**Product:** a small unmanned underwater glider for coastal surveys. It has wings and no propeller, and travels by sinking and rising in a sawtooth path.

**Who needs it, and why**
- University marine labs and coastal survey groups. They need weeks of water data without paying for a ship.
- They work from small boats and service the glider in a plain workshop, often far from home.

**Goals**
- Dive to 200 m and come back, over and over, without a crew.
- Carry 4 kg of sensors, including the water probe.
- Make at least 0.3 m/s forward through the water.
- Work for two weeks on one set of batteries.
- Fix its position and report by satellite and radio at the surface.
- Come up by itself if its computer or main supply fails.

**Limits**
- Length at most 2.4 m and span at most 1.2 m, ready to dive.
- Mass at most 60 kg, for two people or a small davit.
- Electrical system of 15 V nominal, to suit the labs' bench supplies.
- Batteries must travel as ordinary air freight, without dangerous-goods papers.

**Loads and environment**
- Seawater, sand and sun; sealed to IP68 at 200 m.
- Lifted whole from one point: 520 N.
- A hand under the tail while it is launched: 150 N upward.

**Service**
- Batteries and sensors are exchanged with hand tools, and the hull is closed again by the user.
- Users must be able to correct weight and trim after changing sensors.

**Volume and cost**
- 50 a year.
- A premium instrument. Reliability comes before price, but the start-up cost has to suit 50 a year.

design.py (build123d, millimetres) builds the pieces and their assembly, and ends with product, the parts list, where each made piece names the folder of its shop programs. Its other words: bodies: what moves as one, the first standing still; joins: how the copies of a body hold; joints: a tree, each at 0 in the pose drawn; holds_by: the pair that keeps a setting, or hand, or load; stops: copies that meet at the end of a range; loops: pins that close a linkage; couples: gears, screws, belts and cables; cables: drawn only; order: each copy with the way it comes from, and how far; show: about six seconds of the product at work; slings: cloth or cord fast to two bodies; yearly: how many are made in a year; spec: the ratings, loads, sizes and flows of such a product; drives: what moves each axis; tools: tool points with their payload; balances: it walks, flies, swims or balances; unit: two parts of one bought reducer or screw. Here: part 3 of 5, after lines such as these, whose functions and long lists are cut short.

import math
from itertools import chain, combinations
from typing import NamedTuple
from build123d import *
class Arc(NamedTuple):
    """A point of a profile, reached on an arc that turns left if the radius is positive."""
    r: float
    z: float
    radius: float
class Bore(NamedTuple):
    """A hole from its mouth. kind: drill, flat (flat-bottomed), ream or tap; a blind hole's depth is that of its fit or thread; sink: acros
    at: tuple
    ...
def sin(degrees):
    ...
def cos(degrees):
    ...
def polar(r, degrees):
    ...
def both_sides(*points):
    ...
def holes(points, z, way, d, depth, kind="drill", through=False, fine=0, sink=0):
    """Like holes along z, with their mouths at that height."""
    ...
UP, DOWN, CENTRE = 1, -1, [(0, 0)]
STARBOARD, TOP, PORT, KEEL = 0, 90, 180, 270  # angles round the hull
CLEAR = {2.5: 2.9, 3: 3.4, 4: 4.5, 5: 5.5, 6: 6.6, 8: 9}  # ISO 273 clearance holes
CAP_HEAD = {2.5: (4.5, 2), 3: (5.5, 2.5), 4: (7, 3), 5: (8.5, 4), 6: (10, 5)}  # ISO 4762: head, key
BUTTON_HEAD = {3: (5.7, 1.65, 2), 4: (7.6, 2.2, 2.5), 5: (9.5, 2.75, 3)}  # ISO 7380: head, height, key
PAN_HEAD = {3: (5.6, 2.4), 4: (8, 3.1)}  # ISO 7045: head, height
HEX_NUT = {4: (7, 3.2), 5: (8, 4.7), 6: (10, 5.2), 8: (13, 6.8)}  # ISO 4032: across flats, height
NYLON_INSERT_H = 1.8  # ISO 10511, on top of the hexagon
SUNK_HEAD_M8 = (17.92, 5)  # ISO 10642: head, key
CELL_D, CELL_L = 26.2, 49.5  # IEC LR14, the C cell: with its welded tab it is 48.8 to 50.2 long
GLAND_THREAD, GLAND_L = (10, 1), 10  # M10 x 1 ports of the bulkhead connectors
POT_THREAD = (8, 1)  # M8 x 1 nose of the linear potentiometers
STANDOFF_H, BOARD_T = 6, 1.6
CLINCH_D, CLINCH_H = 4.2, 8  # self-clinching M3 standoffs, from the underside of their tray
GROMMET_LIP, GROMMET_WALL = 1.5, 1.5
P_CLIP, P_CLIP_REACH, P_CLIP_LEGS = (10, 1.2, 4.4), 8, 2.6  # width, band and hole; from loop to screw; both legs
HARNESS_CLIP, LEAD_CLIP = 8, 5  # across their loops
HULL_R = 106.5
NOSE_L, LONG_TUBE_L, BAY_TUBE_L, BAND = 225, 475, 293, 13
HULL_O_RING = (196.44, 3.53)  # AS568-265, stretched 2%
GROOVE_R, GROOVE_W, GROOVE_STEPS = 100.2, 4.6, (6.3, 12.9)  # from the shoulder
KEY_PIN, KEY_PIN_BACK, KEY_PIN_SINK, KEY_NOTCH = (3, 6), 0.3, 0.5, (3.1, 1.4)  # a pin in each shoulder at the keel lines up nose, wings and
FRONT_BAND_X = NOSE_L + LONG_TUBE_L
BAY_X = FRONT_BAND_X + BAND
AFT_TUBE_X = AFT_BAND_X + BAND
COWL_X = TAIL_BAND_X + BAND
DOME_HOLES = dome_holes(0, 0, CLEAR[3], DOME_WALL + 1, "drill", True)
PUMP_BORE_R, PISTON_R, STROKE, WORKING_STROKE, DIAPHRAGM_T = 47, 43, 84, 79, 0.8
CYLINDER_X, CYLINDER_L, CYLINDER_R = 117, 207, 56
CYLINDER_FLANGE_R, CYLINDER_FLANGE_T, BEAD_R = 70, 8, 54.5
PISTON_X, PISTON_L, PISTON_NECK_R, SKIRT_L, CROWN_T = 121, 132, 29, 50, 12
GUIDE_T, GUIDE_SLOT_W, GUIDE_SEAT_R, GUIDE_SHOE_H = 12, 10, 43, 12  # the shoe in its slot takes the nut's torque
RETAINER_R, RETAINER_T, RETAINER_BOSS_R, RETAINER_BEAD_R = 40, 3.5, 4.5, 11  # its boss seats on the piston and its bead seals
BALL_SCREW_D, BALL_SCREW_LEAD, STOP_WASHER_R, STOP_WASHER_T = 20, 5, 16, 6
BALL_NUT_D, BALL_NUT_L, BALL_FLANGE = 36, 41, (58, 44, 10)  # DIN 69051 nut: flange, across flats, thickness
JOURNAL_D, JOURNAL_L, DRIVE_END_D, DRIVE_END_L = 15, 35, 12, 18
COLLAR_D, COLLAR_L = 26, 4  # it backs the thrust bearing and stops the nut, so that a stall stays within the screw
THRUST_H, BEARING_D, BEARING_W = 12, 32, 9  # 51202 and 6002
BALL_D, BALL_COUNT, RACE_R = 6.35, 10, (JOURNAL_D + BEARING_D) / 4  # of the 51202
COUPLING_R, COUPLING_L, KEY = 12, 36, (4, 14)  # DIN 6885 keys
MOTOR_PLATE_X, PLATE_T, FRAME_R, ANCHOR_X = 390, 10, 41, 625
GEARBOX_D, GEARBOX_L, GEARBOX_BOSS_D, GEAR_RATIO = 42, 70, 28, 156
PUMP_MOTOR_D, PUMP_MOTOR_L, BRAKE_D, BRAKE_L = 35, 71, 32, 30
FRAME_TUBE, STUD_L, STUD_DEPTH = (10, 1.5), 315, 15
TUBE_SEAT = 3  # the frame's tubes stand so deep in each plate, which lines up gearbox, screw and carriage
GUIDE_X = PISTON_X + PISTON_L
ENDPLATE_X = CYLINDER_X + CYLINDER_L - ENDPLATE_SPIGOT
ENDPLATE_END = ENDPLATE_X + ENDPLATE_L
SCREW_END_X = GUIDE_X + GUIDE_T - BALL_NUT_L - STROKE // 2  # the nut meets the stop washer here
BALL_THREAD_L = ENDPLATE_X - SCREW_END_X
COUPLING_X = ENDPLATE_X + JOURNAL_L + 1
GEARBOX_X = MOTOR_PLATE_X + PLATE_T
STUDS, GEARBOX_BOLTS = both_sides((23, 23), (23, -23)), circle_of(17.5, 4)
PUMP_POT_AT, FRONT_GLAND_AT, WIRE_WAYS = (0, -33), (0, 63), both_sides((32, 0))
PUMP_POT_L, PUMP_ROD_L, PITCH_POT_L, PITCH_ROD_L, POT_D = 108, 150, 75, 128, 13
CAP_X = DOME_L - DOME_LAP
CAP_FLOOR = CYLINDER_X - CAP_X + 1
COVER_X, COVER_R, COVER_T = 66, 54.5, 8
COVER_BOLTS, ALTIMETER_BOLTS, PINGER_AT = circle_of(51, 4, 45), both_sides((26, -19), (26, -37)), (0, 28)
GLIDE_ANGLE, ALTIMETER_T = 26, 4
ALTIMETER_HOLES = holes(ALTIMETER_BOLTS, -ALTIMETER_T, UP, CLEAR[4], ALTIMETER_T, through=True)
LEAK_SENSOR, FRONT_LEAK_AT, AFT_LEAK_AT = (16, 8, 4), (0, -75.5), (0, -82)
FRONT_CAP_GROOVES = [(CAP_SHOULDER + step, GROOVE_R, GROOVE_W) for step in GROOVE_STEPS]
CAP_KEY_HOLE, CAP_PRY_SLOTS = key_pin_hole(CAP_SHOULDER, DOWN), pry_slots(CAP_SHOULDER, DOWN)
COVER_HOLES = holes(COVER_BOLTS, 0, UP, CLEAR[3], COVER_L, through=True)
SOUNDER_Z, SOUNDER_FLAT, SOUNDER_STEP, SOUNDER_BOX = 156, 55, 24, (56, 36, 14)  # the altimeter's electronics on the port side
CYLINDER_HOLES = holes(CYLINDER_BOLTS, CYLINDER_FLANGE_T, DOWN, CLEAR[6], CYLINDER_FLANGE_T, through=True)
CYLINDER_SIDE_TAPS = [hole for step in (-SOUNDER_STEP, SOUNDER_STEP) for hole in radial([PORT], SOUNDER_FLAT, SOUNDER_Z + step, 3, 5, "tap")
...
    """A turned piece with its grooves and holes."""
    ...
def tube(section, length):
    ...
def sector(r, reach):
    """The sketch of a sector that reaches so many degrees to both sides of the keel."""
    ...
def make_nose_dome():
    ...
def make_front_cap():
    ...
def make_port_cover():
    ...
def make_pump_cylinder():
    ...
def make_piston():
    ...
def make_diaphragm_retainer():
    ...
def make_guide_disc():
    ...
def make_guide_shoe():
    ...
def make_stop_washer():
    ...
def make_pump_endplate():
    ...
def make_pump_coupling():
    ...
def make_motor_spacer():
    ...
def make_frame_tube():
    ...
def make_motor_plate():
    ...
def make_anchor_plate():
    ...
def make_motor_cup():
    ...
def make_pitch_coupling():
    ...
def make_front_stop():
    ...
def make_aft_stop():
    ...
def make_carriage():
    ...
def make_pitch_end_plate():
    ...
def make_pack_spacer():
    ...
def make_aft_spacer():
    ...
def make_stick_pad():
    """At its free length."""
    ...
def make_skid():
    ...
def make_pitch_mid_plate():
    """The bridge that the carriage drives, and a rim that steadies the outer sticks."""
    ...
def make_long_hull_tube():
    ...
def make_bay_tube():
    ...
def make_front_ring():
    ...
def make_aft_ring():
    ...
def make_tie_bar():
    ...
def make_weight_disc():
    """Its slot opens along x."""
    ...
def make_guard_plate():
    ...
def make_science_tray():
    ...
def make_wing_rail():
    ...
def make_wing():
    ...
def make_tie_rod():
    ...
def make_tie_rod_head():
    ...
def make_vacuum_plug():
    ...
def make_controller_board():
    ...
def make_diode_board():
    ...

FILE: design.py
def make_boom():
    with BuildPart() as boom:
        add(tube((BOOM_D, BOOM_WALL), BOOM_L))
        drill(BOOM_SOCKET, BOOM_PIN_HOLES, BOOM_SHOE_HOLE)
        with Locations((0, 0, BOOM_L - BOOM_SOCKET[0].depth)):  # the drill's point
            Cone(0, SHOE_SPIGOT_D / 2, 0.3 * SHOE_SPIGOT_D, align=HIGH, mode=Mode.SUBTRACT)
    return boom.part


def make_conduit():
    return tube(CONDUIT, CONDUIT_L)


def tenon_outline(inset=0):
    with BuildSketch(Plane.XZ.offset(-SHOE_TOP)) as outline:
        with Locations((0, TENON_AT)):
            SlotOverall(TENON[0] - 2 * inset, TENON[1] - 2 * inset, rotation=90)
    return outline.sketch


def make_fin_shoe():
    with BuildPart() as shoe:
        revolve(half_section(SHOE), Axis.Z)
        cut_flat(TOP, SHOE_TOP, SHOE_DECK, SHOE_L)
        cut_flat(KEEL, -SHOE_BOTTOM, SHOE_STEP, SHOE_L)
        extrude(tenon_outline(), amount=SHOE_TOP - TENON_FLOOR, mode=Mode.SUBTRACT)
        drill(SHOE_BORE, SHOE_HOLES, SHOE_SPOT, SHOE_BUSH_SEAT, SHOE_PIN_HOLE)
    return shoe.part


def foil(height, nose, tail, thickness, blunt):
    """A level section of the fin, from its nose to its blunt tail."""
    chord, half = tail - nose, thickness / 2
    upper = [(nose + 0.07 * chord, 0.56 * half), (nose + 0.35 * chord, half), (nose + 0.7 * chord, 0.72 * half + 0.28 * blunt / 2)]
    with BuildSketch(Plane.XY.offset(height)) as section:
        with BuildLine():
            Spline((tail, blunt / 2), *upper[::-1], (nose, 0), *[(x, -y) for x, y in upper], (tail, -blunt / 2))
            Line((tail, -blunt / 2), (tail, blunt / 2))
        make_face()
    return section.sketch


def fin_section(height, thickness):
    hinge = (FIN.inverse() * HINGE).position
    flare = (thickness - FIN_T) / (FIN_FLARE[-1][1] - FIN_T)
    nose = height * math.tan(math.radians(FIN_SWEEP)) * (1 - flare) + FIN_CAP_X * flare
    tail = (hinge.X + (height - hinge.Z) * math.tan(math.radians(HINGE_LEAN)) - (RUDDER_R + RUDDER_GAP) / cos(HINGE_LEAN)) * (1 - flare) + (FIN_CAP_X + FIN_CAP_CHORD) * flare
    return foil(height, nose, tail, thickness, FIN_TAIL)


def hinge_wedge(inner, outer, half_angle, z):
    """A sketch that opens forward from the hinge."""
    with BuildSketch(Plane.XY.offset(z)) as wedge:
        add(sector(outer, half_angle), rotation=PORT - KEEL)
        Circle(inner, mode=Mode.SUBTRACT)
    return wedge.sketch


def fin_heel():
    with BuildSketch(Plane.XZ) as heel:
        with Locations((0, HEEL[1])):
            RectangleRounded(2 * (RUDDER_R + RUDDER_GAP + HEEL[0]), 2 * HEEL[1], HEEL[0] - 1, align=(Align.CENTER, Align.MAX))
    return heel.sketch


def make_fin():
    shoe, hinge = FIN.inverse() * SHOE_FRAME, FIN.inverse() * HINGE
    socket, well = (shoe * Pos(0, SHOE_TOP, TENON_AT)).position, Vector(PATCH_AT, 0, FIN_H - WELL_DEPTH)
    way = (socket - well).normalized()
    with BuildPart() as fin:
        loft([fin_section(-4, FIN_T), fin_section(*FIN_FLARE[0])])
        loft([fin_section(*row) for row in FIN_FLARE])
        with Locations(shoe * Pos(0, SHOE_TOP, 0)):
            Box(40, 40, 400, align=(Align.CENTER, Align.MAX, Align.CENTER), mode=Mode.SUBTRACT)
        extrude(shoe * tenon_outline(PLAY), amount=TENON[2])
        extrude(hinge * fin_heel(), amount=FIN_T, both=True, mode=Mode.SUBTRACT)
        for z in TONGUES:
            extrude(hinge * hinge_wedge(TONGUE_R, RUDDER_R + RUDDER_GAP + 2, TONGUE_ANGLE, z), amount=TONGUE_H)
        with Locations(hinge * Pos(0, 0, LUG_AT)):  # the lug of the upper pivot
            Cylinder(LUG_R, LUG_H, align=LOW)
            Box(18, FIN_TAIL - 1, LUG_H, align=(Align.MAX, Align.CENTER, Align.MIN))
        with Locations(hinge * Pos(0, 0, LUG_AT)):
            Cylinder(BUSH_D / 2, 3 * LUG_H, align=LOW, mode=Mode.SUBTRACT)
        with BuildSketch(Plane.XY.offset(FIN_H)):
            with Locations((PATCH_AT + 4, 0)):
                SlotOverall(*WELL)
        extrude(amount=-WELL_DEPTH, mode=Mode.SUBTRACT)
        drill(holes([(PATCH_AT, 0)], FIN_H, DOWN, PATCH[0] + 0.6, PATCH_SINK))
        drill([Bore(tuple(well - way * 6), tuple(way), LEAD_WAY_D, (socket - well).length + 14)], whip_holes(), fin_seats())
    return fin.part


def whip_holes():
    down = (-sin(FIN_SWEEP), 0, -cos(FIN_SWEEP))
    return [Bore((PATCH_AT + 1 + step, 0, FIN_H - WELL_DEPTH + 2), down, d + 0.4, length + WHIP_SINK) for step, (d, length) in zip(WHIP_STEPS, (HELIX, WHIP))]


def fin_seats():
    shoe = FIN.inverse() * SHOE_FRAME
    return [Bore(tuple((shoe * Pos(0, SHOE_TOP, z)).position), (-sin(BOOM_RISE), 0, cos(BOOM_RISE)), INSERT_D + 0.1, FIN_INSERT_L + 2) for z in FIN_BOLTS]


def make_fin_cap():
    """The radome over the patch antenna."""
    rows = [(0, 1), (5, 0.96), (9.5, 0.84), (13, 0.66), (15.5, 0.44), (FIN_CAP_H, 0.2)]  # height, share of the rim's size
    middle = PATCH_AT + 4
    sections = [foil(z, middle + (FIN_CAP_X - middle) * share, middle + (FIN_CAP_X + FIN_CAP_CHORD - middle) * share, FIN_FLARE[-1][1] * share, FIN_TAIL * share) for z, share in rows]
    with BuildPart() as cap:
        loft(sections)
        drill(holes([(PATCH_AT, 0)], 0, UP, PATCH[0] + 0.6, PATCH[1] - PATCH_SINK + 0.5))
    return cap.part


def make_rudder():
    """Built along its hinge."""
    boom, top = HINGE.inverse() * BOOM, (RUDDER_TOP - in_hull(HINGE).Z) / cos(HINGE_LEAN)
    with BuildPart() as rudder:
        with BuildSketch(Plane.XY.offset(RUDDER_FOOT)):
            with BuildLine():
                nose = ThreePointArc((0, RUDDER_R), (-RUDDER_R, 0), (0, -RUDDER_R))
                tail = ThreePointArc((RUDDER_CHORD - RUDDER_TAIL / 2, -RUDDER_TAIL / 2), (RUDDER_CHORD, 0), (RUDDER_CHORD - RUDDER_TAIL / 2, RUDDER_TAIL / 2))
                TangentArc(nose @ 1, tail @ 0, tangent=(1, 0))
                TangentArc(nose @ 0, tail @ 1, tangent=(1, 0))
            make_face()
        extrude(amount=RUDDER_TOP)
        with Locations(boom * Pos(HINGE_AT, 0, SHOE_TOP + 2.5)):
            Box(200, 20, 60, align=HIGH, mode=Mode.SUBTRACT)
        with BuildSketch(Plane.XZ) as side:
            edges = (-2 * RUDDER_R, RUDDER_CHORD + PLAY)
            Polygon(*[(x, 0) for x in edges], *[(x, top + x * math.tan(math.radians(HINGE_LEAN))) for x in edges[::-1]], align=None)
            fillet(side.vertices().sort_by(Axis.Y)[-1], RUDDER_TIP_R)
        extrude(amount=2 * RUDDER_R, both=True, mode=Mode.INTERSECT)
        for z in TONGUES:
            extrude(hinge_wedge(TONGUE_R - 2 * PLAY, 2 * RUDDER_R, TONGUE_ANGLE + RUDDER_STOP, z - 0.6), amount=TONGUE_H + 1.2, mode=Mode.SUBTRACT)
        with Locations((0, 0, LUG_AT - 2 * PLAY)):  # room for the fin's lug
            Box(2 * LUG_R + 4, 20, 60, align=LOW, mode=Mode.SUBTRACT)
        drill(holes(CENTRE, RUDDER_FOOT, UP, STOCK_D + 0.1, STOCK_DEPTH + 1), holes(CENTRE, LUG_AT, DOWN, TOP_PIN[0] + 0.1, TOP_PIN[1] - LUG_H), RUDDER_PIN_HOLE)
    return rudder.part


def make_rudder_stock():
    with BuildPart() as stock:
        revolve(half_section(STOCK), Axis.Z)
        cut_flat(TOP, SHAFT_FLAT, 0, LEVER_T)
        drill(STOCK_PIN_HOLE)
    return stock.part


def make_lower_bush():
    return turned(LOWER_BUSH)


def make_upper_bush():
    return turned(UPPER_BUSH)


def make_lever():
    """The motor's crank and the rudder's tiller."""
    lean = math.degrees(math.asin((LEVER_HUB_R - LEVER_TIP_R) / LEVER_R))
    with BuildPart() as lever:
        with BuildSketch():
            with BuildLine():
                hub = CenterArc((0, 0), LEVER_HUB_R, 180 - lean, 180 + 2 * lean)
                tip = CenterArc((0, LEVER_R), LEVER_TIP_R, lean, 180 - 2 * lean)
                Line(hub @ 1, tip @ 0)
                Line(tip @ 1, hub @ 0)
            make_face()
        extrude(amount=LEVER_T)
        drill(LEVER_HOLES, LEVER_TAP)
    return lever.part


def make_rod_eye():
    """Its shank is cranked by the angle between the pushrod and the levers' plane."""
    pad, half = PIVOT_D + 0.2, EYE_W / 2
    end = polar(EYE_L, LINK_TO_LEVER)
    side = polar(half, LINK_TO_LEVER + 90)
    rise = math.tan(math.radians(LINK_TO_LEVER))
    upper, lower = (end[0] + side[0], end[1] + side[1]), (end[0] - side[0], end[1] - side[1])
    with BuildPart() as eye:
        with BuildSketch():
            Polygon((-pad, -EYE_T / 2), (lower[0] - (lower[1] + EYE_T / 2) / rise + 2, -EYE_T / 2), lower, upper, (pad + 2, upper[1] - (upper[0] - pad - 2) * rise), (pad, EYE_T / 2), (-pad, EYE_T / 2), align=None)
        extrude(amount=EYE_W / 2, both=True)
        drill(EYE_HOLES)
    return eye.part


def make_pushrod():
    with BuildPart() as rod:
        Cylinder(PUSHROD_D / 2, PUSHROD_L, align=LOW)
    return rod.part


def clip(big_r, small_r, offset):
    """A figure of eight round two tubes."""
    with BuildPart() as piece:
        with BuildSketch() as outline:
            Circle(big_r + CLIP_WALL)
            with Locations(offset):
                Circle(small_r + CLIP_WALL)
            with Locations((offset[0] / 2, offset[1] / 2)):
                Rectangle(math.hypot(*offset), 2 * small_r, rotation=math.degrees(math.atan2(offset[1], offset[0])))
            Circle(big_r, mode=Mode.SUBTRACT)
            with Locations(offset):
                Circle(small_r, mode=Mode.SUBTRACT)
        extrude(amount=PACK_PLATE_T)
    return piece.part


def make_conduit_clip():
    return clip(BOOM_D / 2 + 0.12, CONDUIT[0] / 2 + 0.12, (-LEVER_R, TILLER_PIN * cos(HINGE_TO_BOOM)))


def make_plug_clip():
    return clip(HOLDER_R + 0.12, POWER_PLUG_D / 2 + 0.12, (0, POWER_PLUG_Z))


# Steering unit
def make_steering_head():
    return turned(STEERING_HEAD, HEAD_CAN_TAPS, HEAD_MOTOR_TAPS, HEAD_DIMPLE, grooves=[HEAD_GROOVE])


def make_steering_can():
    return turned(STEERING_CAN, CAN_GLAND_TAP, CAN_HOLES)


def make_shaft_bush():
    return turned(SHAFT_BUSH)


def make_steering_shaft():
    with BuildPart() as shaft:
        revolve(half_section(STEERING_SHAFT), Axis.Z)
        cut_grooves([E_CLIP_GROOVE])
        cut_flat(KEEL, SHAFT_FLAT, CRANK_Z, CRANK_Z + LEVER_T)
        drill(STEERING_SHAFT_BORE, STEERING_SHAFT_TAP)
    return shaft.part


def cowl_body(inset):
    """The cowling's skin, or the room so far inside it."""
    arc, tip, length = COWL_ARC_R - inset, COWL_TIP_R - inset, COWL_L - inset
    knee = (HULL_R - COWL_ARC_R + arc * cos(COWL_ARC_ANGLE), arc * sin(COWL_ARC_ANGLE))
    centre = (knee[0] - tip * cos(COWL_ARC_ANGLE), knee[1] - tip * sin(COWL_ARC_ANGLE))
    return half_section([(0, 0), (HULL_R - inset, 0), Arc(*knee, arc), Arc(centre[0] + math.sqrt(tip ** 2 - (length - centre[1]) ** 2), length, tip), (0, length)])


def make_steering_bracket():
    """Hangs the steering unit under the boom, and closes the cowling's slot ahead of it. Built at the cowling's rim."""
    home = station(COWL_X).inverse()
    boom, unit = home * BOOM * Location(Plane.YZ), home * STEERING
    with BuildPart() as fairing:
        revolve(cowl_body(0), Axis.Z)
        revolve(cowl_body(COWL_WALL), Axis.Z, mode=Mode.SUBTRACT)
        with Locations((0, HULL_R, 0.4)):
            Box(COWL_SLOT - 0.8, 60, FAIRING_L, align=LOW, mode=Mode.INTERSECT)
    with BuildPart() as bracket:
        with Locations(boom * Pos(0, 0, SLEEVE_SPAN[0])):
            Cylinder(SLEEVE_R, SLEEVE_SPAN[1] - SLEEVE_SPAN[0], align=LOW)
            Box(SLEEVE_R, 2 * SLEEVE_R, FAIRING_L - SLEEVE_SPAN[0] - 14, align=(Align.CENTER, Align.MIN, Align.MIN))
        with Locations(unit):
            Cylinder(CAN_R, NECK_H, align=LOW)
            with Locations((-30, -4, 0)):
                Box(22, 40, NECK_H, align=Align.MIN)
            with Locations((-30, 18, 0)):
                Box(14, 18, CRANK_Z + 10, align=Align.MIN)
        revolve(cowl_body(1), Axis.Z, mode=Mode.INTERSECT)
        add(fairing.part)
        with Locations(boom * Pos(0, 2, FAIRING_L - 11.6)):  # the boom rises out of the sleeve here
            Box(2 * SLEEVE_R + 2, 20, 80, align=(Align.CENTER, Align.MIN, Align.MIN), mode=Mode.SUBTRACT)
        with Locations(boom):
            Cylinder(BOOM_D / 2 + 0.15, 140, align=LOW, mode=Mode.SUBTRACT)
            with Locations((0, 0, BRACKET_PIN_AT)):
                Cylinder(PIN_HOLE_D / 2, SLEEVE_R + 1, rotation=(0, 90, 0), align=LOW, mode=Mode.SUBTRACT)
        with Locations(unit):
            Cylinder(NECK_R + 0.1, NECK_H, align=LOW, mode=Mode.SUBTRACT)
        with Locations(unit * seats(BRACKET_SEAT)[0]):
            Cylinder(BRACKET_SEAT[0].d / 2, BRACKET_SEAT[0].depth, align=HIGH, mode=Mode.SUBTRACT)
    return bracket.part


# Tail
def make_cowling():
    with BuildPart() as cowling:
        revolve(cowl_body(0), Axis.Z)
        revolve(cowl_body(COWL_WALL), Axis.Z, mode=Mode.SUBTRACT)
        with Locations((0, COWL_SLOT_FLOOR, 0)):
            Box(COWL_SLOT, HULL_R, COWL_L, align=(Align.CENTER, Align.MIN, Align.MIN), mode=Mode.SUBTRACT)
        drill(COWL_HOLES, COWL_RIM_HOLES, holes(CENTRE, COWL_L, DOWN, COWL_EYE_D, COWL_WALL))
    return cowling.part


def make_strut_flange():
    return turned(STRUT_FLANGE, STRUT_FLANGE_HOLES, FLANGE_PIN_HOLE)


def make_tail_strut():
    with BuildPart() as strut:
        Cylinder(STRUT_D / 2, STRUT_L, align=LOW)
        drill(STRUT_HOLES)
    return strut.part


def holder_windows():
    with BuildSketch(Plane.YZ) as windows:
        for start, end in (PLUG_WINDOW, WIRE_WINDOW):
            with Locations((0, (start + end) / 2)):
                RectangleRounded(WINDOW_H, end - start, WINDOW_R)
    return windows.sketch


def make_weight_holder():
    with BuildPart() as holder:
        revolve(half_section(HOLDER), Axis.Z)
        extrude(holder_windows(), amount=HOLDER_R + 1, both=True, mode=Mode.SUBTRACT)
        drill(HOLDER_BORES, HOLDER_END_TAPS, HOLDER_SPOTS, HOLDER_BOLT_HOLES, FLOOD_HOLES)
    return holder.part


def make_tip_ring():
    with BuildPart() as piece:
        with BuildSketch():
            Circle(TIP_RING_D / 2)
            Circle(COWL_EYE_D / 2, mode=Mode.SUBTRACT)
        extrude(amount=SHEET_T)
        drill(TIP_RING_HOLES)
    return piece.part


def make_drop_weight():
    return turned(DROP_WEIGHT, WEIGHT_TAP)


def make_ejector_spring():
    return tube((SPRING["outer"], SPRING["wire"]), SPRING["fitted_length"])


def make_air_stem():
    with BuildPart() as stem:
        revolve(half_section(AIR_STEM), Axis.Z)
        cut_grooves([STEM_RELIEF, NECK_GROOVE, BARB_GROOVE])
        drill(STEM_BORES)
        for side in STEM_HEXAGON:
            cut_flat(side, STEM_FLATS / 2, 0, STEM_COLLAR)
    return stem.part


def bladder_radii(z):
    """Of the room between holder and cowling, so far behind the rim."""
    return HOLDER_R + BLADDER_GAP, HULL_R - COWL_ARC_R + math.sqrt((COWL_ARC_R - COWL_WALL - BLADDER_GAP) ** 2 - z ** 2)


def bladder_section(z, inset):
    inner, outer = bladder_radii(z)
    with BuildSketch(Plane.XY.offset(z)) as section:
        with BuildLine(mode=Mode.PRIVATE) as path:
            CenterArc((0, 0), (inner + outer) / 2, KEEL - BLADDER_REACH, 2 * BLADDER_REACH)
        SlotArc(path.edge(), outer - inner - 2 * inset)
    return section.sketch


def bladder_body(inset):
    """The bag's skin, or the room so far inside it. Built at the cowling's rim."""
    start, length = BLADDER_X - COWL_X + inset, BLADDER_L - 2 * inset
    with BuildPart() as dent:
        with Locations((DENT_AT[0] + inset, DENT_AT[1] - inset, start + DENT_L)):
            Box(HULL_R, HULL_R, 2 * DENT_L, align=(Align.MAX, Align.MIN, Align.MAX))
        fillet(dent.edges(), DENT_R + inset)
    with BuildPart() as body:
        loft([bladder_section(start + length * k / 3, inset) for k in range(4)])
        add(dent.part, mode=Mode.SUBTRACT)
        ends = body.faces().filter_by(Plane.XY).sort_by(Axis.Z)
        fillet({*body.edges(Select.NEW), *ends[0].edges(), *ends[-1].edges()}, BLADDER_EDGE_R - inset)
    return body.part


def make_bladder():
    skin, room = bladder_body(0), bladder_body(BLADDER_WALL)
    with BuildPart() as bladder:
        add(skin)
        with Locations(*seats(NECK_PORT)):
            Cylinder(NECK_D / 2, NECK_PORT[0].depth, align=HIGH)
        add(room, mode=Mode.SUBTRACT)
        drill(NECK_PORT)
    return bladder.part

# Standard parts
def cap_screw(d, length):
    head, key = CAP_HEAD[d]
    with BuildPart() as screw:
        revolve(half_section([(0, -length), (d / 2, -length, 0.12 * d), (d / 2, 0), (head / 2, 0), (head / 2, d, 0.09 * d), (0, d)]), Axis.Z)
        cut_hexagon(key, d, 0.55 * d)
    return screw.part


def button_screw(d, length):
    head, height, key = BUTTON_HEAD[d]
    with BuildPart() as screw:
        revolve(half_section([(0, -length), (d / 2, -length, 0.12 * d), (d / 2, 0), (head / 2, 0), (head / 2, 0.15 * height), Arc(0.62 * key, height, 0.6 * head), (0, height)]), Axis.Z)
        cut_hexagon(key, height, 0.6 * height)
    return screw.part


def pan_screw(d, length):
    head, height = PAN_HEAD[d]
    with BuildPart() as screw:
        revolve(half_section([(0, -length), (d / 2, -length, 0.12 * d), (d / 2, 0), (head / 2, 0), (head / 2, 0.45 * height), Arc(0.3 * head, height, 0.4 * head), (0, height)]), Axis.Z)
        with Locations((0, 0, height)):
            for turn in (0, 90):
                Box(0.5 * head, 0.12 * head, 0.55 * height, rotation=(0, 0, turn), align=HIGH, mode=Mode.SUBTRACT)
    return screw.part


def sunk_screw(d, length):
    head, key = SUNK_HEAD_M8
    with BuildPart() as screw:
        revolve(half_section([(0, -length), (d / 2, -length, 0.1 * d), (d / 2, (d - head) / 2), (head / 2, 0), (0, 0)]), Axis.Z)
        cut_hexagon(key, 0, 0.44 * d)
    return screw.part


def set_screw(d, length):
    with BuildPart() as screw:
        revolve(half_section([(0, -length), (d / 2, -length, 0.12 * d), (d / 2, 0), (0, 0)]), Axis.Z)
        cut_hexagon(d / 2, 0, 0.39 * length)
    return screw.part


def hexagon(across, height, bore=0, stud=(0, 0), sockets=()):
    """A nut, a bolt's head with its shank, or a standoff."""
    with BuildPart() as piece:
        with BuildSketch():
            RegularPolygon(across / 2, 6, major_radius=False)
            if bore:
                Circle(bore / 2, mode=Mode.SUBTRACT)
        extrude(amount=height)
        if stud[0]:
            Cylinder(stud[0] / 2, stud[1], align=HIGH)
        drill(sockets)
    return piece.part


def standoff(height):
    return hexagon(5.5, height, stud=(3, 6), sockets=holes(CENTRE, height, DOWN, 3, min(6, height - 1)))


def nut(d):
    return hexagon(*HEX_NUT[d], bore=d)


def nylon_nut(d):
    across, height = HEX_NUT[d]
    with BuildPart() as piece:
        add(nut(d))
        revolve(half_section([(d / 2, height), (0.47 * across, height), (0.4 * across, height + NYLON_INSERT_H), (d / 2, height + NYLON_INSERT_H)]), Axis.Z)
    return piece.part


def e_clip(groove, outside, thickness):
    with BuildPart() as piece:
        with BuildSketch():
            Circle(outside / 2)
            Circle(groove / 2, mode=Mode.SUBTRACT)
            Rectangle(outside, 0.87 * groove, align=(Align.MIN, Align.CENTER), mode=Mode.SUBTRACT)
        extrude(amount=thickness)
    return piece.part


def grommet(hole, panel):
    """In a panel that starts at z = 0."""
    rim = hole + 2 * GROMMET_LIP
    return stack((rim, GROMMET_LIP), (hole, panel), (rim, GROMMET_LIP), start=-GROMMET_LIP, bore=hole - 2 * GROMMET_WALL)


def stack(*steps, start=0, bore=0):
    """A round unit along z, from its steps (diameter, length)."""
    profile, z = [(bore / 2, start)], start
    for d, length in steps:
        profile += [(d / 2, z), (d / 2, z + length)]
        z += length
    return turned([*profile, (bore / 2, z)])


def stud(d, length):
    return turned([(0, -length), (d / 2, -length, 0.1 * d), (d / 2, 0), (0, 0)])


def dowel(d, length):
    return turned([(0, 0), (d / 2, 0, 0.1 * d), (d / 2, length, 0.1 * d), (0, length)])


def insert(length):
    return stack((INSERT_D, length), start=-length, bore=4)


def o_ring(bore, cord):
    with BuildPart() as piece:
        Torus((bore + cord) / 2, cord / 2)
    return piece.part


def bearing_rings(bore, outside, width):
    split = bore / 2 + 0.16 * (outside - bore)
    return turned([(bore / 2, 0), (split, 0), (split, width), (bore / 2, width)]), turned([(split + 0.1, 0), (outside / 2, 0, 0.3), (outside / 2, width, 0.3), (split + 0.1, width)])


def key_outline(middle):
    with BuildSketch(Plane.YZ.offset(DRIVE_END_D / 2 - 2.5)) as outline:
        with Locations((0, middle)):
            SlotOverall(KEY[1], KEY[0], rotation=90)
    return outline.sketch


def make_key():
    with BuildPart() as key:
        extrude(key_outline(0), amount=KEY[0])
    return key.part


# Bought units
def make_diaphragm():
    """Rolled halfway: its rim is clamped under the cylinder, its crown on the piston."""
    crown, roll, t = PISTON_X - CYLINDER_X, 27, DIAPHRAGM_T
    gap = (PUMP_BORE_R - PISTON_R) / 2
    dry = [(BEAD_R - 0.5, t), (PUMP_BORE_R, t), (PUMP_BORE_R, roll), Arc(PISTON_R + gap, roll + gap, gap), Arc(PISTON_R, roll, gap), (PISTON_R, crown), (RETAINER_BOSS_R, crown)]
    wet = [(RETAINER_BOSS_R, crown - t), (PISTON_R + t, crown - t), (PISTON_R + t, roll), Arc(PISTON_R + gap, roll + gap - t, t - gap), Arc(PUMP_BORE_R - t, roll, t - gap), (PUMP_BORE_R - t, 0)]
    return turned([(BEAD_R - 0.5, 0), *dry, *wet])


def make_ball_screw():
    with BuildPart() as screw:
        add(stack((BALL_SCREW_D, BALL_THREAD_L - COLLAR_L), (COLLAR_D, COLLAR_L), (JOURNAL_D, JOURNAL_L), (DRIVE_END_D, DRIVE_END_L), start=-BALL_THREAD_L))
        extrude(key_outline(JOURNAL_L + DRIVE_END_L / 2), amount=KEY[0], mode=Mode.SUBTRACT)
        drill(STOP_SCREW_TAP)
    return screw.part


def make_ball_nut():
    flange, flats, thickness = BALL_FLANGE
    with BuildPart() as piece:
        Cylinder(flange / 2, thickness, align=LOW)
        Box(flange, flats, thickness, align=LOW, mode=Mode.INTERSECT)
        Cylinder(BALL_NUT_D / 2, BALL_NUT_L, align=HIGH)
        drill(BALL_NUT_HOLES, holes(CENTRE, thickness, DOWN, BALL_SCREW_D, BALL_NUT_L + thickness))
    return piece.part


def thrust_washer(bore, outside):
    """With the race that the balls run in."""
    with BuildPart() as washer:
        Cylinder(outside / 2, (THRUST_H - 0.55 * BALL_D) / 2, align=LOW)
        Cylinder(bore / 2, THRUST_H, mode=Mode.SUBTRACT)
        fillet(washer.edges().filter_by(GeomType.CIRCLE).group_by(Axis.Z)[0], 0.6)
        with Locations((0, 0, THRUST_H / 2 + 0.02 * BALL_D - 0.02)):
            Torus(RACE_R, 0.52 * BALL_D, mode=Mode.SUBTRACT)
    return washer.part


def make_thrust_balls():
    """In their cage."""
    with BuildPart() as balls:
        Cylinder(RACE_R + 0.58 * BALL_D, 0.35 * BALL_D)
        Cylinder(RACE_R - 0.58 * BALL_D, THRUST_H, mode=Mode.SUBTRACT)
        with PolarLocations(RACE_R, BALL_COUNT):
            Sphere(BALL_D / 2)
    return balls.part


def make_lock_nut():
    with BuildPart() as piece:
        revolve(half_section([(JOURNAL_D / 2, 0), (10, 0), (12.5, 1.5), (12.5, 5), (JOURNAL_D / 2, 5)]), Axis.Z)
        with PolarLocations(12.5, 4):
            Box(4, 4, 5, align=LOW, mode=Mode.SUBTRACT)
    return piece.part


def make_pump_gearbox():
    with BuildPart() as gearbox:
        add(stack((GEARBOX_BOSS_D - 0.05, 2), (GEARBOX_D, GEARBOX_L), start=-2, bore=DRIVE_END_D + 0.1))
        drill(holes(GEARBOX_BOLTS, 0, UP, 4, 10), holes(CENTRE, 14, UP, 30.2, 8.2))
    return gearbox.part


def make_pump_shaft():
    """The gearbox's output, with its last planet carrier."""
    with BuildPart() as shaft:
        add(stack((DRIVE_END_D, 39.1), (30, 8), start=-25))
        extrude(key_outline(-16), amount=KEY[0], mode=Mode.SUBTRACT)
        drill(holes(CENTRE, 22.1, DOWN, 6.1, 5))
    return shaft.part


def make_pump_motor():
    return turned([(3.05, 0), (PUMP_MOTOR_D / 2, 0), (PUMP_MOTOR_D / 2, PUMP_MOTOR_L, 1), (3.05, PUMP_MOTOR_L), (3.05, PUMP_MOTOR_L - 12), (13, PUMP_MOTOR_L - 12), (13, 6), (3.05, 6)])


def make_pump_rotor():
    """From the sun wheel's shaft to the brake's hub."""
    return stack((6, GEARBOX_L - 11), (25, PUMP_MOTOR_L - 20), (6, 19), (22, 4), start=18 - GEARBOX_L)


def make_pump_brake():
    return turned([(3.05, 0), (BRAKE_D / 2, 0), (BRAKE_D / 2, BRAKE_L, 1), (0, BRAKE_L), (0, 10.3), (11.5, 10.3), (11.5, 5.7), (3.05, 5.7)])


def small_gear_motor(length):
    """Its face is z = 0 and its shaft points up."""
    with BuildPart() as motor:
        add(stack((SMALL_MOTOR_D - 0.4, length - 24), (SMALL_MOTOR_D, 24), SMALL_MOTOR_BOSS, start=-length))
        drill(holes(PITCH_MOTOR_BOLTS, 0, DOWN, 2.5, 4), holes(CENTRE, SMALL_MOTOR_BOSS[1], DOWN, SMALL_SHAFT_D + 0.1, 12))
    return motor.part


def make_small_shaft():
    with BuildPart() as shaft:
        add(stack((SMALL_SHAFT_D - 0.02, SMALL_SHAFT_L + 9.9), start=-9.9))
        cut_flat(TOP, SMALL_SHAFT_D / 2 - 0.5, SMALL_SHAFT_L - 9, SMALL_SHAFT_L)
    return shaft.part


def make_lead_screw():
    with BuildPart() as screw:
        add(stack((PITCH_BEARING[0] - 0.02, 18), (LEAD_SCREW_D, LEAD_THREAD_L), start=-18))
        drill(LEAD_SCREW_DIMPLE)
    return screw.part


def make_lead_nut():
    body, length, flange, thickness = LEAD_NUT
    with BuildPart() as piece:
        add(stack((flange, thickness), (body - 0.05, length), start=-thickness, bore=LEAD_SCREW_D + 0.2))
        drill(LEAD_NUT_HOLES)
    return piece.part


def pot_body(length):
    """A linear potentiometer: its threaded nose and its rod point up."""
    with BuildPart() as body:
        add(stack((POT_D, length), (POT_THREAD[0], 8), start=-length))
        drill(holes(CENTRE, 8, DOWN, 4.1, length + 4))
    return body.part


def cell_stick(cells):
    """Cells end to end in a shrink sleeve, which draws in between them."""
    r, waists = CELL_D / 2, [CELL_L * k for k in range(1, cells)]
    return turned([(0, 0), (r, 0, 0.5), *[point for z in waists for point in ((r, z - 1), (r - 0.6, z), (r, z + 1))], (r, CELL_L * cells, 0.5), (0, CELL_L * cells)])


def module(size):
    """A closed unit with a keyed socket at its front end."""
    with BuildPart() as piece:
        with BuildSketch():
            RectangleRounded(size[0], size[1], 3)
        extrude(amount=size[2])
        with Locations((-size[0] / 2, 0, size[2] / 2)):
            Box(4, 12, 7, align=(Align.MAX, Align.CENTER, Align.CENTER))
        drill(holes(module_holes(size), 0, UP, 3, 7))
    return piece.part


def make_altimeter_electronics():
    with BuildPart() as piece:
        Box(SOUNDER_BOX[0], SOUNDER_BOX[1], 2, align=LOW)
        Box(SOUNDER_BOX[0] - 18, *SOUNDER_BOX[1:], align=LOW)
        drill(holes(both_sides((SOUNDER_STEP, 0)), 2, DOWN, CLEAR[3], 2))
    return piece.part


def make_bottle_clip():
    """It stands on the cylinder: z points away from it, and x round it."""
    r, middle = BOTTLE[0] / 2, BOTTLE_R - CYLINDER_R
    with BuildPart() as piece:
        with BuildSketch(Plane.XZ):
            Rectangle(CLIP_BASE, middle, align=(Align.CENTER, Align.MIN))
            with Locations((0, middle)):
                Circle(r + CLIP_T)
                Circle(r, mode=Mode.SUBTRACT)
            with Locations((0, CLIP_T)):
                Rectangle(CLIP_BASE - 2 * CLIP_T, middle, align=(Align.CENTER, Align.MIN), mode=Mode.SUBTRACT)
            with Locations((0, middle + 0.65 * r)):
                Rectangle(3 * r, r, align=(Align.CENTER, Align.MIN), mode=Mode.SUBTRACT)
        extrude(amount=CLIP_W / 2, both=True)
        drill(holes(CENTRE, CLIP_T, DOWN, CLEAR[3], CLIP_T))
    return piece.part


def make_altimeter():
    """Its face looks straight down in a dive."""
    with BuildPart() as piece:
        with BuildSketch():
            with Locations((0, -28)):
                RectangleRounded(62, 28, 5)
        extrude(amount=-ALTIMETER_T)
        with Locations(Pos(0, -27, -22) * Rot(90 + GLIDE_ANGLE, 0, 0)):
            Cylinder(16, 20)
        with Locations((0, -24, 0)):
            Box(20, 16, 14, align=HIGH)
        drill(ALTIMETER_HOLES)
    return piece.part


def make_elbow_gland():
    """A bulkhead connector with its right-angle plug, whose lead leaves along x."""
    with BuildPart() as piece:
        add(stack((GLAND_THREAD[0], GLAND_L), (15, 12), start=-GLAND_L))
        with Locations((0, 0, 7.5)):
            Cylinder(4, 13, rotation=(0, 90, 0), align=LOW)
    return piece.part


def make_burn_wire():
    """In the holder's frame: its pin, its two insulating ends with the bare wire between them, and its stud."""
    bare, stem = (sum(WIRE_WINDOW) - BURN_BARE) / 2, WEIGHT_X - HOLDER_X - WEIGHT_STEM[1]
    with BuildPart() as link:
        add(stack(BURN_PIN, (BURN_END_D, bare - BURN_PLUG_Z), (BURN_WIRE_D, BURN_BARE), (BURN_END_D, stem - bare - BURN_BARE), BURN_STUD, start=BURN_PLUG_Z - BURN_PIN[1]))
        cut_grooves([(PLUG_WINDOW[1] - BURN_CLIP[2] / 2, BURN_CLIP[0] / 2, BURN_CLIP[2] + 0.04)])
    return link.part


def make_burn_plug():
    """Its lead leaves along x."""
    with BuildPart() as piece:
        Cylinder(BURN_PLUG[0] / 2, BURN_PLUG[1], align=HIGH)
        with Locations((0, 0, -BURN_PLUG[1] / 2)):
            Cylinder(2.5, BURN_PLUG_REACH, rotation=(0, 90, 0), align=LOW)
        drill(holes(CENTRE, 0, DOWN, BURN_PIN[0] - 0.04, BURN_PIN[1] + 0.2))
    return piece.part


def straight_gland():
    with BuildPart() as piece:
        add(hexagon(14, 6, stud=(GLAND_THREAD[0], 12)))
        add(stack((13, 16), (8, 6), start=6))
    return piece.part


def make_feed_through():
    with BuildPart() as piece:
        add(hexagon(17, 6, stud=FEED_THROUGH[::2]))
        Cylinder(FEED_THROUGH[0] / 2, FEED_THROUGH_H, align=LOW)
    return piece.part


def socket(d):
    """A keyed circular connector: its threaded barrel points up through the panel."""
    with BuildPart() as piece:
        add(stack((d - 2, SOCKET_BACK - 2.5), (d + 6, 2.5), (d, 20), start=-SOCKET_BACK))
        drill(holes(CENTRE, 20, DOWN, d - 6, 6))
        with Locations((0, d / 2 - 2.5, 14)):
            Box(2, 2, 6, align=LOW, mode=Mode.SUBTRACT)
    return piece.part


def plug(d, back=None):
    """Drawn as mated, in its socket's frame."""
    return turned([(d / 2, 13), (d / 2 + 3, 13), (d / 2 + 3, 25), (d / 2, 25), *(back or [(d / 4 + 1, PLUG_L), (0, PLUG_L)]), (0, 14.1), (d / 2 - 3.1, 14.1), (d / 2 - 3.1, 20), (d / 2, 20)])


def elbow_plug(d):
    with BuildPart() as piece:
        add(plug(d, [(d / 2, ELBOW_Z + 7, 2), (0, ELBOW_Z + 7)]))
        with Locations((0, 0, ELBOW_Z)):
            Cylinder(5.5, ELBOW_REACH, rotation=(0, 90, 0), align=LOW)
    return piece.part


def p_clip(d):
    """Its screw stands on the origin, and its loop lies toward -x."""
    width, band, hole = P_CLIP
    reach, middle = d / 2 + P_CLIP_REACH, d / 2 + band
    with BuildPart() as piece:
        with BuildSketch(Plane.XZ):
            with Locations((-reach, 0)):
                Rectangle(reach + width / 2, P_CLIP_LEGS, align=Align.MIN)
            with Locations((-reach, middle)):
                Circle(middle - 0.01)
                Circle(d / 2, mode=Mode.SUBTRACT)
            with Locations((-reach, band)):
                Rectangle(reach + width / 2, P_CLIP_LEGS - 2 * band, align=Align.MIN, mode=Mode.SUBTRACT)
        extrude(amount=width / 2, both=True)
        fillet(piece.edges().filter_by(Axis.Z).group_by(Axis.X)[-1], 0.4 * width)
        drill(holes(CENTRE, 0, UP, hole, P_CLIP_LEGS))
    return piece.part


def make_water_probe():
    """On its flat: z points out of the hull and x aft."""
    with BuildPart() as probe:
        with BuildSketch():
            RectangleRounded(BAND - 0.4, PROBE_FOOT[0], 3)
        extrude(amount=PROBE_FOOT[1])
        Cylinder(PROBE_STEM_D / 2 - 0.02, FLAT_R - RING_BORE_R + 4, align=HIGH)
        Cylinder(6, PROBE_STAND + 7, align=LOW)
        with Locations(Pos(0, 0, PROBE_STAND) * Rot(0, 90, 0)):
            add(stack((11, 8), (PROBE_D - 3, 12), (11, 14), (15, 36), (11, 14), (15, 44), (11, 14), (15, 36), (11, PROBE_L - 178)))
        drill(PROBE_HOLES)
    return probe.part


def make_probe_guard():
    with BuildPart() as guard:
        add(tube((PROBE_D, 1.5), PROBE_L - 8))
        with BuildSketch(Plane.YZ):
            with Locations(*[(0, z) for z in (44, 98, 152)]):
                SlotOverall(46, 12, rotation=90)
        extrude(amount=PROBE_D, both=True, mode=Mode.SUBTRACT)
    return guard.part


def block(length, width, height):
    with BuildPart() as piece:
        with BuildSketch():
            RectangleRounded(length, width, min(length, width) / 5)
        extrude(amount=height)
    return piece.part


# Places that the assembly and the joints share
FRONT_RING, AFT_RING = station(FRONT_RING_X), facing_forward(AFT_RING_X)
PROBE = FRONT_RING * Pos(0, 0, RING_L / 2) * Rot(0, 0, PROBE_ANGLE) * Pos(FLAT_R, 0, 0) * Rot(0, -90, 0) * Rot(180, 0, 0)
LIFT = level(FRONT_BAND_X + BAND / 2, 0, FLAT_R)
ROLL_PLATE_X = AFT_RING_X + GUARD_T
AFT_STICK_X, PITCH_STICK_X = ROLL_PLATE_X + ROLL_PLATE_T - ROLL_SEAT_DEPTH, PACK_X + PACK_PLATE_T + PAD_FITTED_L
AFT_END_X, PITCH_END_X = AFT_STICK_X + AFT_CELLS * CELL_L, PITCH_STICK_X + PITCH_CELLS * CELL_L
AFT_FACE_X, PITCH_FACE_X = AFT_END_X + PAD_FITTED_L + PACK_PLATE_T, PACK_X + PACK_L
SCIENCE_TRAY_Z = TIE_BAR_W / 2
TAB_X = LOWER_TRAY_X - TRAY_BEND_R
CRANK = STEERING * Pos(0, 0, CRANK_Z)
NOSE_ELBOW, STEERING_ELBOW = facing_forward(CAP_X, FRONT_GLAND_AT), STEERING * Pos(0, 0, -CAN_L) * Rot(0, 180, 0) * Rot(0, 0, -90)
TILLER = HINGE * Pos(0, 0, TILLER_TOP - LEVER_T) * Rot(0, 0, 180)
FLIP, ALONG_X = Rot(180, 0, 0), Location(Plane.YZ)


def on(frame, *patterns, lift=0):
    """The places of screws in a piece's holes."""
    return [frame * seat * Pos(0, 0, lift) for seat in seats(*patterns)]


def round_cylinder(x, angle):
    """On the pump's cylinder: z points away from it, and x round it to starboard."""
    return station(x) * Rot(0, 0, angle - TOP) * Pos(0, CYLINDER_R) * Rot(-90, 0, 0)


def on_stud(x, at):
    """A skid's place, with its throw along the hull's wall."""
    return station(x, at) * Rot(0, 0, math.degrees(math.atan2(at[1], at[0])) + 90) * Pos(-SKID_THROW, 0)


def cross_pin(place, pin):
    return place * Rot(90, 0, 0) * Pos(0, 0, -pin[1] / 2) * dowel(*pin)


def deck(points, z):
    return [level(x, y, z) for x, y in points]


CYLINDER_CLIPS = [round_cylinder(LEAD_CLIP_X, angle) * Rot(0, 0, turn) for angle, turn in zip(LEAD_CLIP_ANGLES, (180, 0))]
BAY_CLIPS = [level(SCIENCE_TRAY_X + x, y, -TIE_BAR_W / 2) * FLIP * Rot(0, 0, math.copysign(90, -y)) for x, y in SCIENCE_BOLTS[2:]]


def placed_module(name, z, turn=Location()):
    middle, size = MODULES[name]
    return level(*middle, z) * turn * module(size)


if __name__ == "__main__":
    cap, cover, cylinder, endplate, motor_plate = station(CAP_X), station(COVER_X), station(CYLINDER_X), station(ENDPLATE_X), station(MOTOR_PLATE_X)
    cup, pitch_coupling, carriage = station(CUP_X, PITCH_AT), station(PITCH_COUPLING_X, PITCH_AT), station(CARRIAGE_X)
    aft_cap, holder, ball_nut, thrust = station(AFT_CAP_X), station(HOLDER_X), station(GUIDE_X + GUIDE_T), facing_forward(ENDPLATE_X + THRUST_H)
    guide_shoe, bottle_clips = level(GUIDE_X + GUIDE_T / 2, 0, GUIDE_SEAT_R), [round_cylinder(x, angle) for x in CLIP_XS for angle in BOTTLE_ANGLES]
    aft_clips, aft_stops = ([facing_forward(AFT_FLOOR_X, hole.at[:2]) * Rot(0, 0, 90) for hole in pattern] for pattern in (AFT_CLIP_TAPS, AFT_STOP_TAPS))
    rails = [level(RAIL_X, -RAIL_Y) * FLIP, level(RAIL_X, RAIL_Y)]
    sounder = level(CYLINDER_X + SOUNDER_Z, -SOUNDER_FLAT) * Rot(90, 0, 0)
    pack_ends = [station(x, DIODE_BOARD_AT) for x in (PITCH_FACE_X, AFT_FACE_X)]
    pad_places = [station(PACK_X + PACK_PLATE_T, at) for at in PITCH_STICKS] + [facing_forward(AFT_FACE_X - PACK_PLATE_T, at) for at in FULL_STICKS + PAIR_STICKS]
    upper_floor, science_floor = UPPER_TRAY_Z + SHEET_T, SCIENCE_TRAY_Z + SHEET_T
    pack_feet, tray_feet = [end * Pos(x, y) for end in pack_ends for x, y in DIODE_BOARD_HOLES], deck(SCIENCE_FEET, SCIENCE_TRAY_Z) + deck(UPPER_FEET, UPPER_TRAY_Z)
    hull_grooves = [*[CAP_X + z for z, _, _ in FRONT_CAP_GROOVES], *sorted(FRONT_RING_X + z for z, _, _ in RING_GROOVES),
                    *sorted(AFT_RING_X - z for z, _, _ in RING_GROOVES), *[AFT_CAP_X + z for z, _, _ in AFT_CAP_GROOVES]]
    power_sockets = [station(ANCHOR_X, ANCHOR_POWER_AT), station(ANCHOR_X, ANCHOR_PACK_AT), *[facing_forward(TAB_X, at) for at in TRAY_POWER_AT]]
    keyed = [(cap, CAP_KEY_HOLE), *[(frame, RING_KEY_HOLE) for frame in (FRONT_RING, AFT_RING, aft_cap)]]
    pump_inner, pump_outer = bearing_rings(JOURNAL_D, BEARING_D, BEARING_W)
    pitch_inner, pitch_outer = bearing_rings(*PITCH_BEARING)
    screws = {size: cap_screw(*size) for size in [(2.5, 5), (2.5, 6), (3, 6), (3, 12), (3, 16), (3, 35), (4, 12), (4, 16), (4, 20), (5, 16), (5, 20), (5, 25), (5, 45), (6, 16), (6, 20), (6, 35)]}
    buttons = {size: button_screw(*size) for size in [(3, 10), (3, 16), (4, 10), (4, 12), (4, 20)]}
    pans = {size: pan_screw(*size) for size in [(3, 6), (3, 8), (3, 12), (3, 16), (4, 6), (4, 8)]}
    grubs = {size: set_screw(*size) for size in [(2.5, 2.5), (3, 4), (3, 5), (4, 6)]}
    hull_o_ring, long_tube, pitch_end_plate, rail, wing, lever, rod_eye = o_ring(2 * GROOVE_R, HULL_O_RING[1]), make_long_hull_tube(), make_pitch_end_plate(), make_wing_rail(), make_wing(), make_lever(), make_rod_eye()
    pitch_stick, aft_stick, controller, diode_board = cell_stick(PITCH_CELLS), cell_stick(AFT_CELLS), make_controller_board(), make_diode_board()
    pack_spacer, aft_spacer, stick_pad, weight_disc = make_pack_spacer(), make_aft_spacer(), make_stick_pad(), make_weight_disc()
    skid, skid_rows = make_skid(), [(PACK_X - SKID_T, PITCH_STUDS), (PITCH_FACE_X, PITCH_STUDS), (AFT_FACE_X, AFT_STUDS)]
    pivot = turned([(0, -9), (1.5, -9, 0.3), (1.5, -5), (PIVOT_D / 2, -5), (PIVOT_D / 2, 0), (3.5, 0), (3.5, 3, 0.3), (0, 3)])

    assembly = Compound(children=[
        # Nose
        cap * make_front_cap(),  # Front cap-1
        station(0) * make_nose_dome(),  # Nose dome-1
        *[seat * buttons[3, 10] for seat in on(station(0), DOME_HOLES)],  # Dome screw
        cover * make_port_cover(),  # Port cover-1
        *[seat * screws[3, 35] for seat in on(cover, COVER_HOLES)],  # Cover screw
        cover * make_altimeter(),  # Altimeter-1
        *[seat * screws[4, 12] for seat in on(cover, ALTIMETER_HOLES)],  # Altimeter screw
        facing_forward(COVER_X, PINGER_AT) * stack((4, COVER_T), (30, 20), (22, 3), start=-COVER_T),  # Pinger-1
        NOSE_ELBOW * make_elbow_gland(),  # Elbow bulkhead-1
        STEERING_ELBOW * make_elbow_gland(),  # Elbow bulkhead-2
        station(CAP_X + CAP_FLOOR, FRONT_LEAK_AT) * block(*LEAK_SENSOR),  # Leak sensor-1
        facing_forward(AFT_FLOOR_X, AFT_LEAK_AT) * block(*LEAK_SENSOR),  # Leak sensor-2
        # Buoyancy pump
        cylinder * make_pump_cylinder(),  # Pump cylinder-1
        *[seat * screws[6, 20] for seat in on(cylinder, CYLINDER_HOLES)],  # Cylinder screw
        cylinder * make_diaphragm(),  # Diaphragm-1
        station(PISTON_X) * make_piston(),  # Piston-1
        station(PISTON_X - RETAINER_L) * make_diaphragm_retainer(),  # Diaphragm retainer-1
        facing_forward(PISTON_X - RETAINER_L) * button_screw(5, 10),  # Retainer screw-1
        station(GUIDE_X) * make_guide_disc(),  # Guide disc-1
        guide_shoe * make_guide_shoe(),  # Guide shoe-1
        on(guide_shoe, GUIDE_SHOE_HOLE)[0] * screws[4, 20],  # Shoe screw-1
        ball_nut * make_ball_nut(),  # Ball nut-1
        *[seat * screws[6, 35] for seat in on(ball_nut, BALL_NUT_HOLES)],  # Ball nut screw
        endplate * make_ball_screw(),  # Ball screw-1
        facing_forward(SCREW_END_X) * make_stop_washer(),  # Stop washer-1
        facing_forward(SCREW_END_X - STOP_WASHER_T) * sunk_screw(8, 20),  # Stop screw-1
        endplate * thrust_washer(JOURNAL_D, BEARING_D - 0.2),  # Thrust shaft washer-1
        thrust * Pos(0, 0, THRUST_H / 2) * make_thrust_balls(),  # Thrust balls-1
        thrust * thrust_washer(JOURNAL_D + 2, BEARING_D),  # Thrust housing washer-1
        endplate * make_pump_endplate(),  # Pump endplate-1
        *[seat * screws[5, 25] for seat in on(endplate, ENDPLATE_HOLES)],  # Endplate screw
        station(ENDPLATE_END - BEARING_W) * pump_inner,  # Pump bearing inner-1
        station(ENDPLATE_END - BEARING_W) * pump_outer,  # Pump bearing outer-1
        station(ENDPLATE_END) * make_lock_nut(),  # Lock nut-1
        *[station(x) * make_key() for x in (ENDPLATE_X + JOURNAL_L + DRIVE_END_L / 2, GEARBOX_X - 16)],  # Key
        station(COUPLING_X) * make_pump_coupling(),  # Pump coupling-1
        *[seat * grubs[4, 6] for seat in on(station(COUPLING_X), COUPLING_TAPS)],  # Coupling set screw
        *[station(ENDPLATE_END - STUD_DEPTH + STUD_L, at) * stud(6, STUD_L) for at in STUDS],  # Frame stud
        *[station(ENDPLATE_END - TUBE_SEAT, at) * make_motor_spacer() for at in STUDS],  # Motor spacer

        motor_plate * make_motor_plate(),  # Motor plate-1
        station(GEARBOX_X) * make_pump_gearbox(),  # Pump gearbox-1
        station(GEARBOX_X) * make_pump_shaft(),  # Pump output shaft-1
        station(GEARBOX_X + GEARBOX_L) * make_pump_motor(),  # Pump motor-1
        station(GEARBOX_X + GEARBOX_L) * make_pump_rotor(),  # Pump rotor-1
        station(GEARBOX_X + GEARBOX_L + PUMP_MOTOR_L) * make_pump_brake(),  # Pump brake-1
        *[seat * screws[4, 16] for seat in on(motor_plate, GEARBOX_HOLES)],  # Gearbox screw
        facing_forward(ENDPLATE_END, PUMP_POT_AT) * pot_body(PUMP_POT_L),  # Pump pot-1
        facing_forward(GUIDE_X + 4, PUMP_POT_AT) * stud(4, PUMP_ROD_L),  # Pump pot rod-1
        *[station(GEARBOX_X - TUBE_SEAT, at) * make_frame_tube() for at in STUDS],  # Frame tube
        station(ANCHOR_X) * make_anchor_plate(),  # Anchor plate-1
        *[station(ANCHOR_X + PLATE_T, at) * nylon_nut(6) for at in STUDS],  # Frame nut
        station(ANCHOR_X, PUMP_SOCKET_AT) * socket(PUMP_SOCKET),  # Pump socket-1
        station(ANCHOR_X, PUMP_SOCKET_AT) * plug(PUMP_SOCKET),  # Pump plug-1
        *[place * socket(POWER_SOCKET) for place in power_sockets],  # Battery socket
        *[place * plug(POWER_SOCKET) for place in power_sockets],  # Battery plug
        # Round the cylinder, and the tail's bottle
        *[place * make_bottle_clip() for place in bottle_clips + aft_clips],  # Bottle clip
        *[place * Pos(0, 0, CLIP_T) * pans[3, 6] for place in bottle_clips + aft_clips],  # Clip screw
        *[station(BOTTLE_X, polar(BOTTLE_R, angle)) * stack(BOTTLE, BOTTLE_CAP) for angle in BOTTLE_ANGLES],  # Ballast bottle
        level(AFT_FLOOR_X - BOTTLE_R + CYLINDER_R, -AFT_BOTTLE_L / 2, AFT_BOTTLE_Z) * Rot(-90, 0, 0) * stack(BOTTLE, BOTTLE_CAP),  # Tail bottle-1
        *[place * standoff(BOTTLE_STOP_H) for place in [round_cylinder(BOTTLE_STOP_X, angle) for angle in BOTTLE_ANGLES] + aft_stops],  # Bottle stop
        sounder * make_altimeter_electronics(),  # Altimeter electronics-1
        *[seat * screws[3, 6] for seat in on(cylinder, CYLINDER_SIDE_TAPS, lift=2)],  # Sounder screw
        # Pitch drive
        cup * small_gear_motor(PITCH_MOTOR_L),  # Pitch motor-1
        cup * make_small_shaft(),  # Pitch motor shaft-1
        cup * make_motor_cup(),  # Motor cup-1
        *[seat * screws[2.5, 6] for seat in on(cup, CUP_MOTOR_HOLES)],  # Pitch motor screw
        *[seat * screws[3, 16] for seat in on(motor_plate, CUP_HOLES)],  # Cup screw
        pitch_coupling * make_pitch_coupling(),  # Pitch coupling-1
        on(pitch_coupling, PITCH_COUPLING_TAPS, lift=-0.5)[0] * grubs[3, 5],  # Pitch set screw-1
        on(pitch_coupling, PITCH_COUPLING_TAPS)[1] * grubs[3, 4],  # Lead set screw-1
        station(MOTOR_PLATE_X, PITCH_AT) * pitch_inner,  # Pitch bearing inner-1
        station(MOTOR_PLATE_X, PITCH_AT) * pitch_outer,  # Pitch bearing outer-1
        station(MOTOR_PLATE_X + PITCH_BEARING[2], PITCH_AT) * make_lead_screw(),  # Lead screw-1
        station(CARRIAGE_X, PITCH_AT) * make_lead_nut(),  # Lead nut-1
        *[seat * screws[3, 12] for seat in on(station(CARRIAGE_X, PITCH_AT), LEAD_NUT_HOLES)],  # Lead nut screw
        carriage * make_carriage(),  # Carriage-1
        *[station(GEARBOX_X, at) * make_front_stop() for at in STUDS[:2]],  # Front stop
        *[station(AFT_STOP_X, at) * make_aft_stop() for at in STUDS[:2]],  # Aft stop
        station(MOTOR_PLATE_X, PITCH_POT_AT) * pot_body(PITCH_POT_L),  # Pitch pot-1
        station(CARRIAGE_X + 8, PITCH_POT_AT) * stud(4, PITCH_ROD_L),  # Pitch pot rod-1
        # Pitch battery
        *[place * pitch_end_plate for place in (station(PACK_X), facing_forward(PITCH_FACE_X))],  # Pitch end plate
        station(MID_PLATE_X) * make_pitch_mid_plate(),  # Pitch mid plate-1
        *[station(PITCH_STICK_X, at) * pitch_stick for at in PITCH_STICKS],  # Pitch stick
        *[place * stick_pad for place in pad_places],  # Stick pad
        *[station(PACK_X + (PACK_L + PITCH_STUD_L) / 2, at) * stud(4, PITCH_STUD_L) for at in PITCH_STUDS],  # Pitch stud
        *[station(x, at) * pack_spacer for x in (PACK_X + END_PLATE_T, MID_PLATE_X + PACK_PLATE_T) for at in PITCH_STUDS],  # Pack spacer
        *[on_stud(x, at) * skid for x, studs in skid_rows for at in studs[1:3]],  # Skid
        *[place * Pos(0, 0, SKID_T * (at in PITCH_STUDS[1:3])) * nylon_nut(4) for at in PITCH_STUDS for place in (facing_forward(PACK_X, at), station(PITCH_FACE_X, at))],  # Pitch nut
        *[seat * stack(PACK_WASHER[1:], bore=PACK_WASHER[0]) for seat in on(station(MID_PLATE_X), PACK_HOLES)],  # Pack washer
        *[seat * screws[5, 20] for seat in on(station(MID_PLATE_X), PACK_HOLES, lift=PACK_WASHER[2])],  # Pack screw
        *[end * Pos(0, 0, STANDOFF_H) * diode_board for end in pack_ends],  # Diode board
        *[foot * standoff(STANDOFF_H) for foot in pack_feet],  # Standoff
        *[foot * stack((CLINCH_D, CLINCH_H), bore=3) for foot in tray_feet],  # Clinch standoff
        *[foot * Pos(0, 0, height + BOARD_T) * pans[3, 6] for feet, height in ((pack_feet, STANDOFF_H), (tray_feet, CLINCH_H)) for foot in feet],  # Board screw
        # Hull
        *[station(x) * long_tube for x in (NOSE_L, AFT_TUBE_X)],  # Long hull tube
        *[station(x) * hull_o_ring for x in hull_grooves],  # Hull O-ring
        *[seat * dowel(*KEY_PIN) for frame, hole in keyed for seat in on(frame, hole, lift=-hole[0].depth)],  # Key pin
        station(TIE_ROD_X) * make_tie_rod(),  # Tie rod-1
        station(TIE_HEAD_X) * make_tie_rod_head(),  # Tie rod head-1
        station(APEX_X) * make_vacuum_plug(),  # Vacuum plug-1
        station(APEX_X - 0.78) * o_ring(*VACUUM_SEAL),  # Plug O-ring-1
        # Payload bay
        FRONT_RING * make_front_ring(),  # Front ring-1
        station(BAY_X) * make_bay_tube(),  # Bay tube-1
        AFT_RING * make_aft_ring(),  # Aft ring-1
        *[station(FRONT_RING_X + WEB_T, at) * make_tie_bar() for at in TIE_BARS],  # Tie bar
        *[seat * hexagon(13, 5.3, stud=(8, 20)) for frame in (FRONT_RING, AFT_RING) for seat in on(frame, RING_BAR_HOLES)],  # Bay bolt
        *[station(AFT_RING_X, at) * stud(*WEIGHT_BAR) for at in WEIGHT_BARS],  # Weight bar
        *[station(STACK_X + k * WEIGHT_DISC[1], at) * Rot(0, 0, side) * weight_disc for at, side in zip(WEIGHT_BARS, (PORT, STARBOARD)) for k in range(STACK_DISCS)],  # Weight disc
        *[place * nut(WEIGHT_BAR[0]) for at in WEIGHT_BARS for place in (facing_forward(STACK_X, at), station(STACK_X + STACK_DISCS * WEIGHT_DISC[1], at))],  # Weight nut
        station(AFT_RING_X) * make_guard_plate(),  # Guard plate-1
        *[station(ROLL_PLATE_X, at) * pans[4, 8] for at in GUARD_BOLTS],  # Guard screw
        station(AFT_RING_X, HARNESS_HOLES[0][0]) * grommet(HARNESS_HOLES[0][1], GUARD_T),  # Harness grommet-1
        station(AFT_RING_X, HARNESS_HOLES[1][0]) * grommet(HARNESS_HOLES[1][1], GUARD_T),  # Battery grommet-1
        level(SCIENCE_TRAY_X, 0, SCIENCE_TRAY_Z) * make_science_tray(),  # Science tray-1
        *[seat * pans[4, 8] for seat in on(level(SCIENCE_TRAY_X, 0, SCIENCE_TRAY_Z), SCIENCE_TRAY_HOLES)],  # Science tray screw
        level(*SCIENCE_AT, SCIENCE_TRAY_Z + CLINCH_H) * controller,  # Controller board-1
        placed_module("Probe electronics", science_floor),  # Probe electronics-1
        level(*DESICCANT_AT, science_floor) * block(*DESICCANT),  # Desiccant-1
        BAY_CLIPS[0] * p_clip(HARNESS_CLIP),  # Harness clip-1
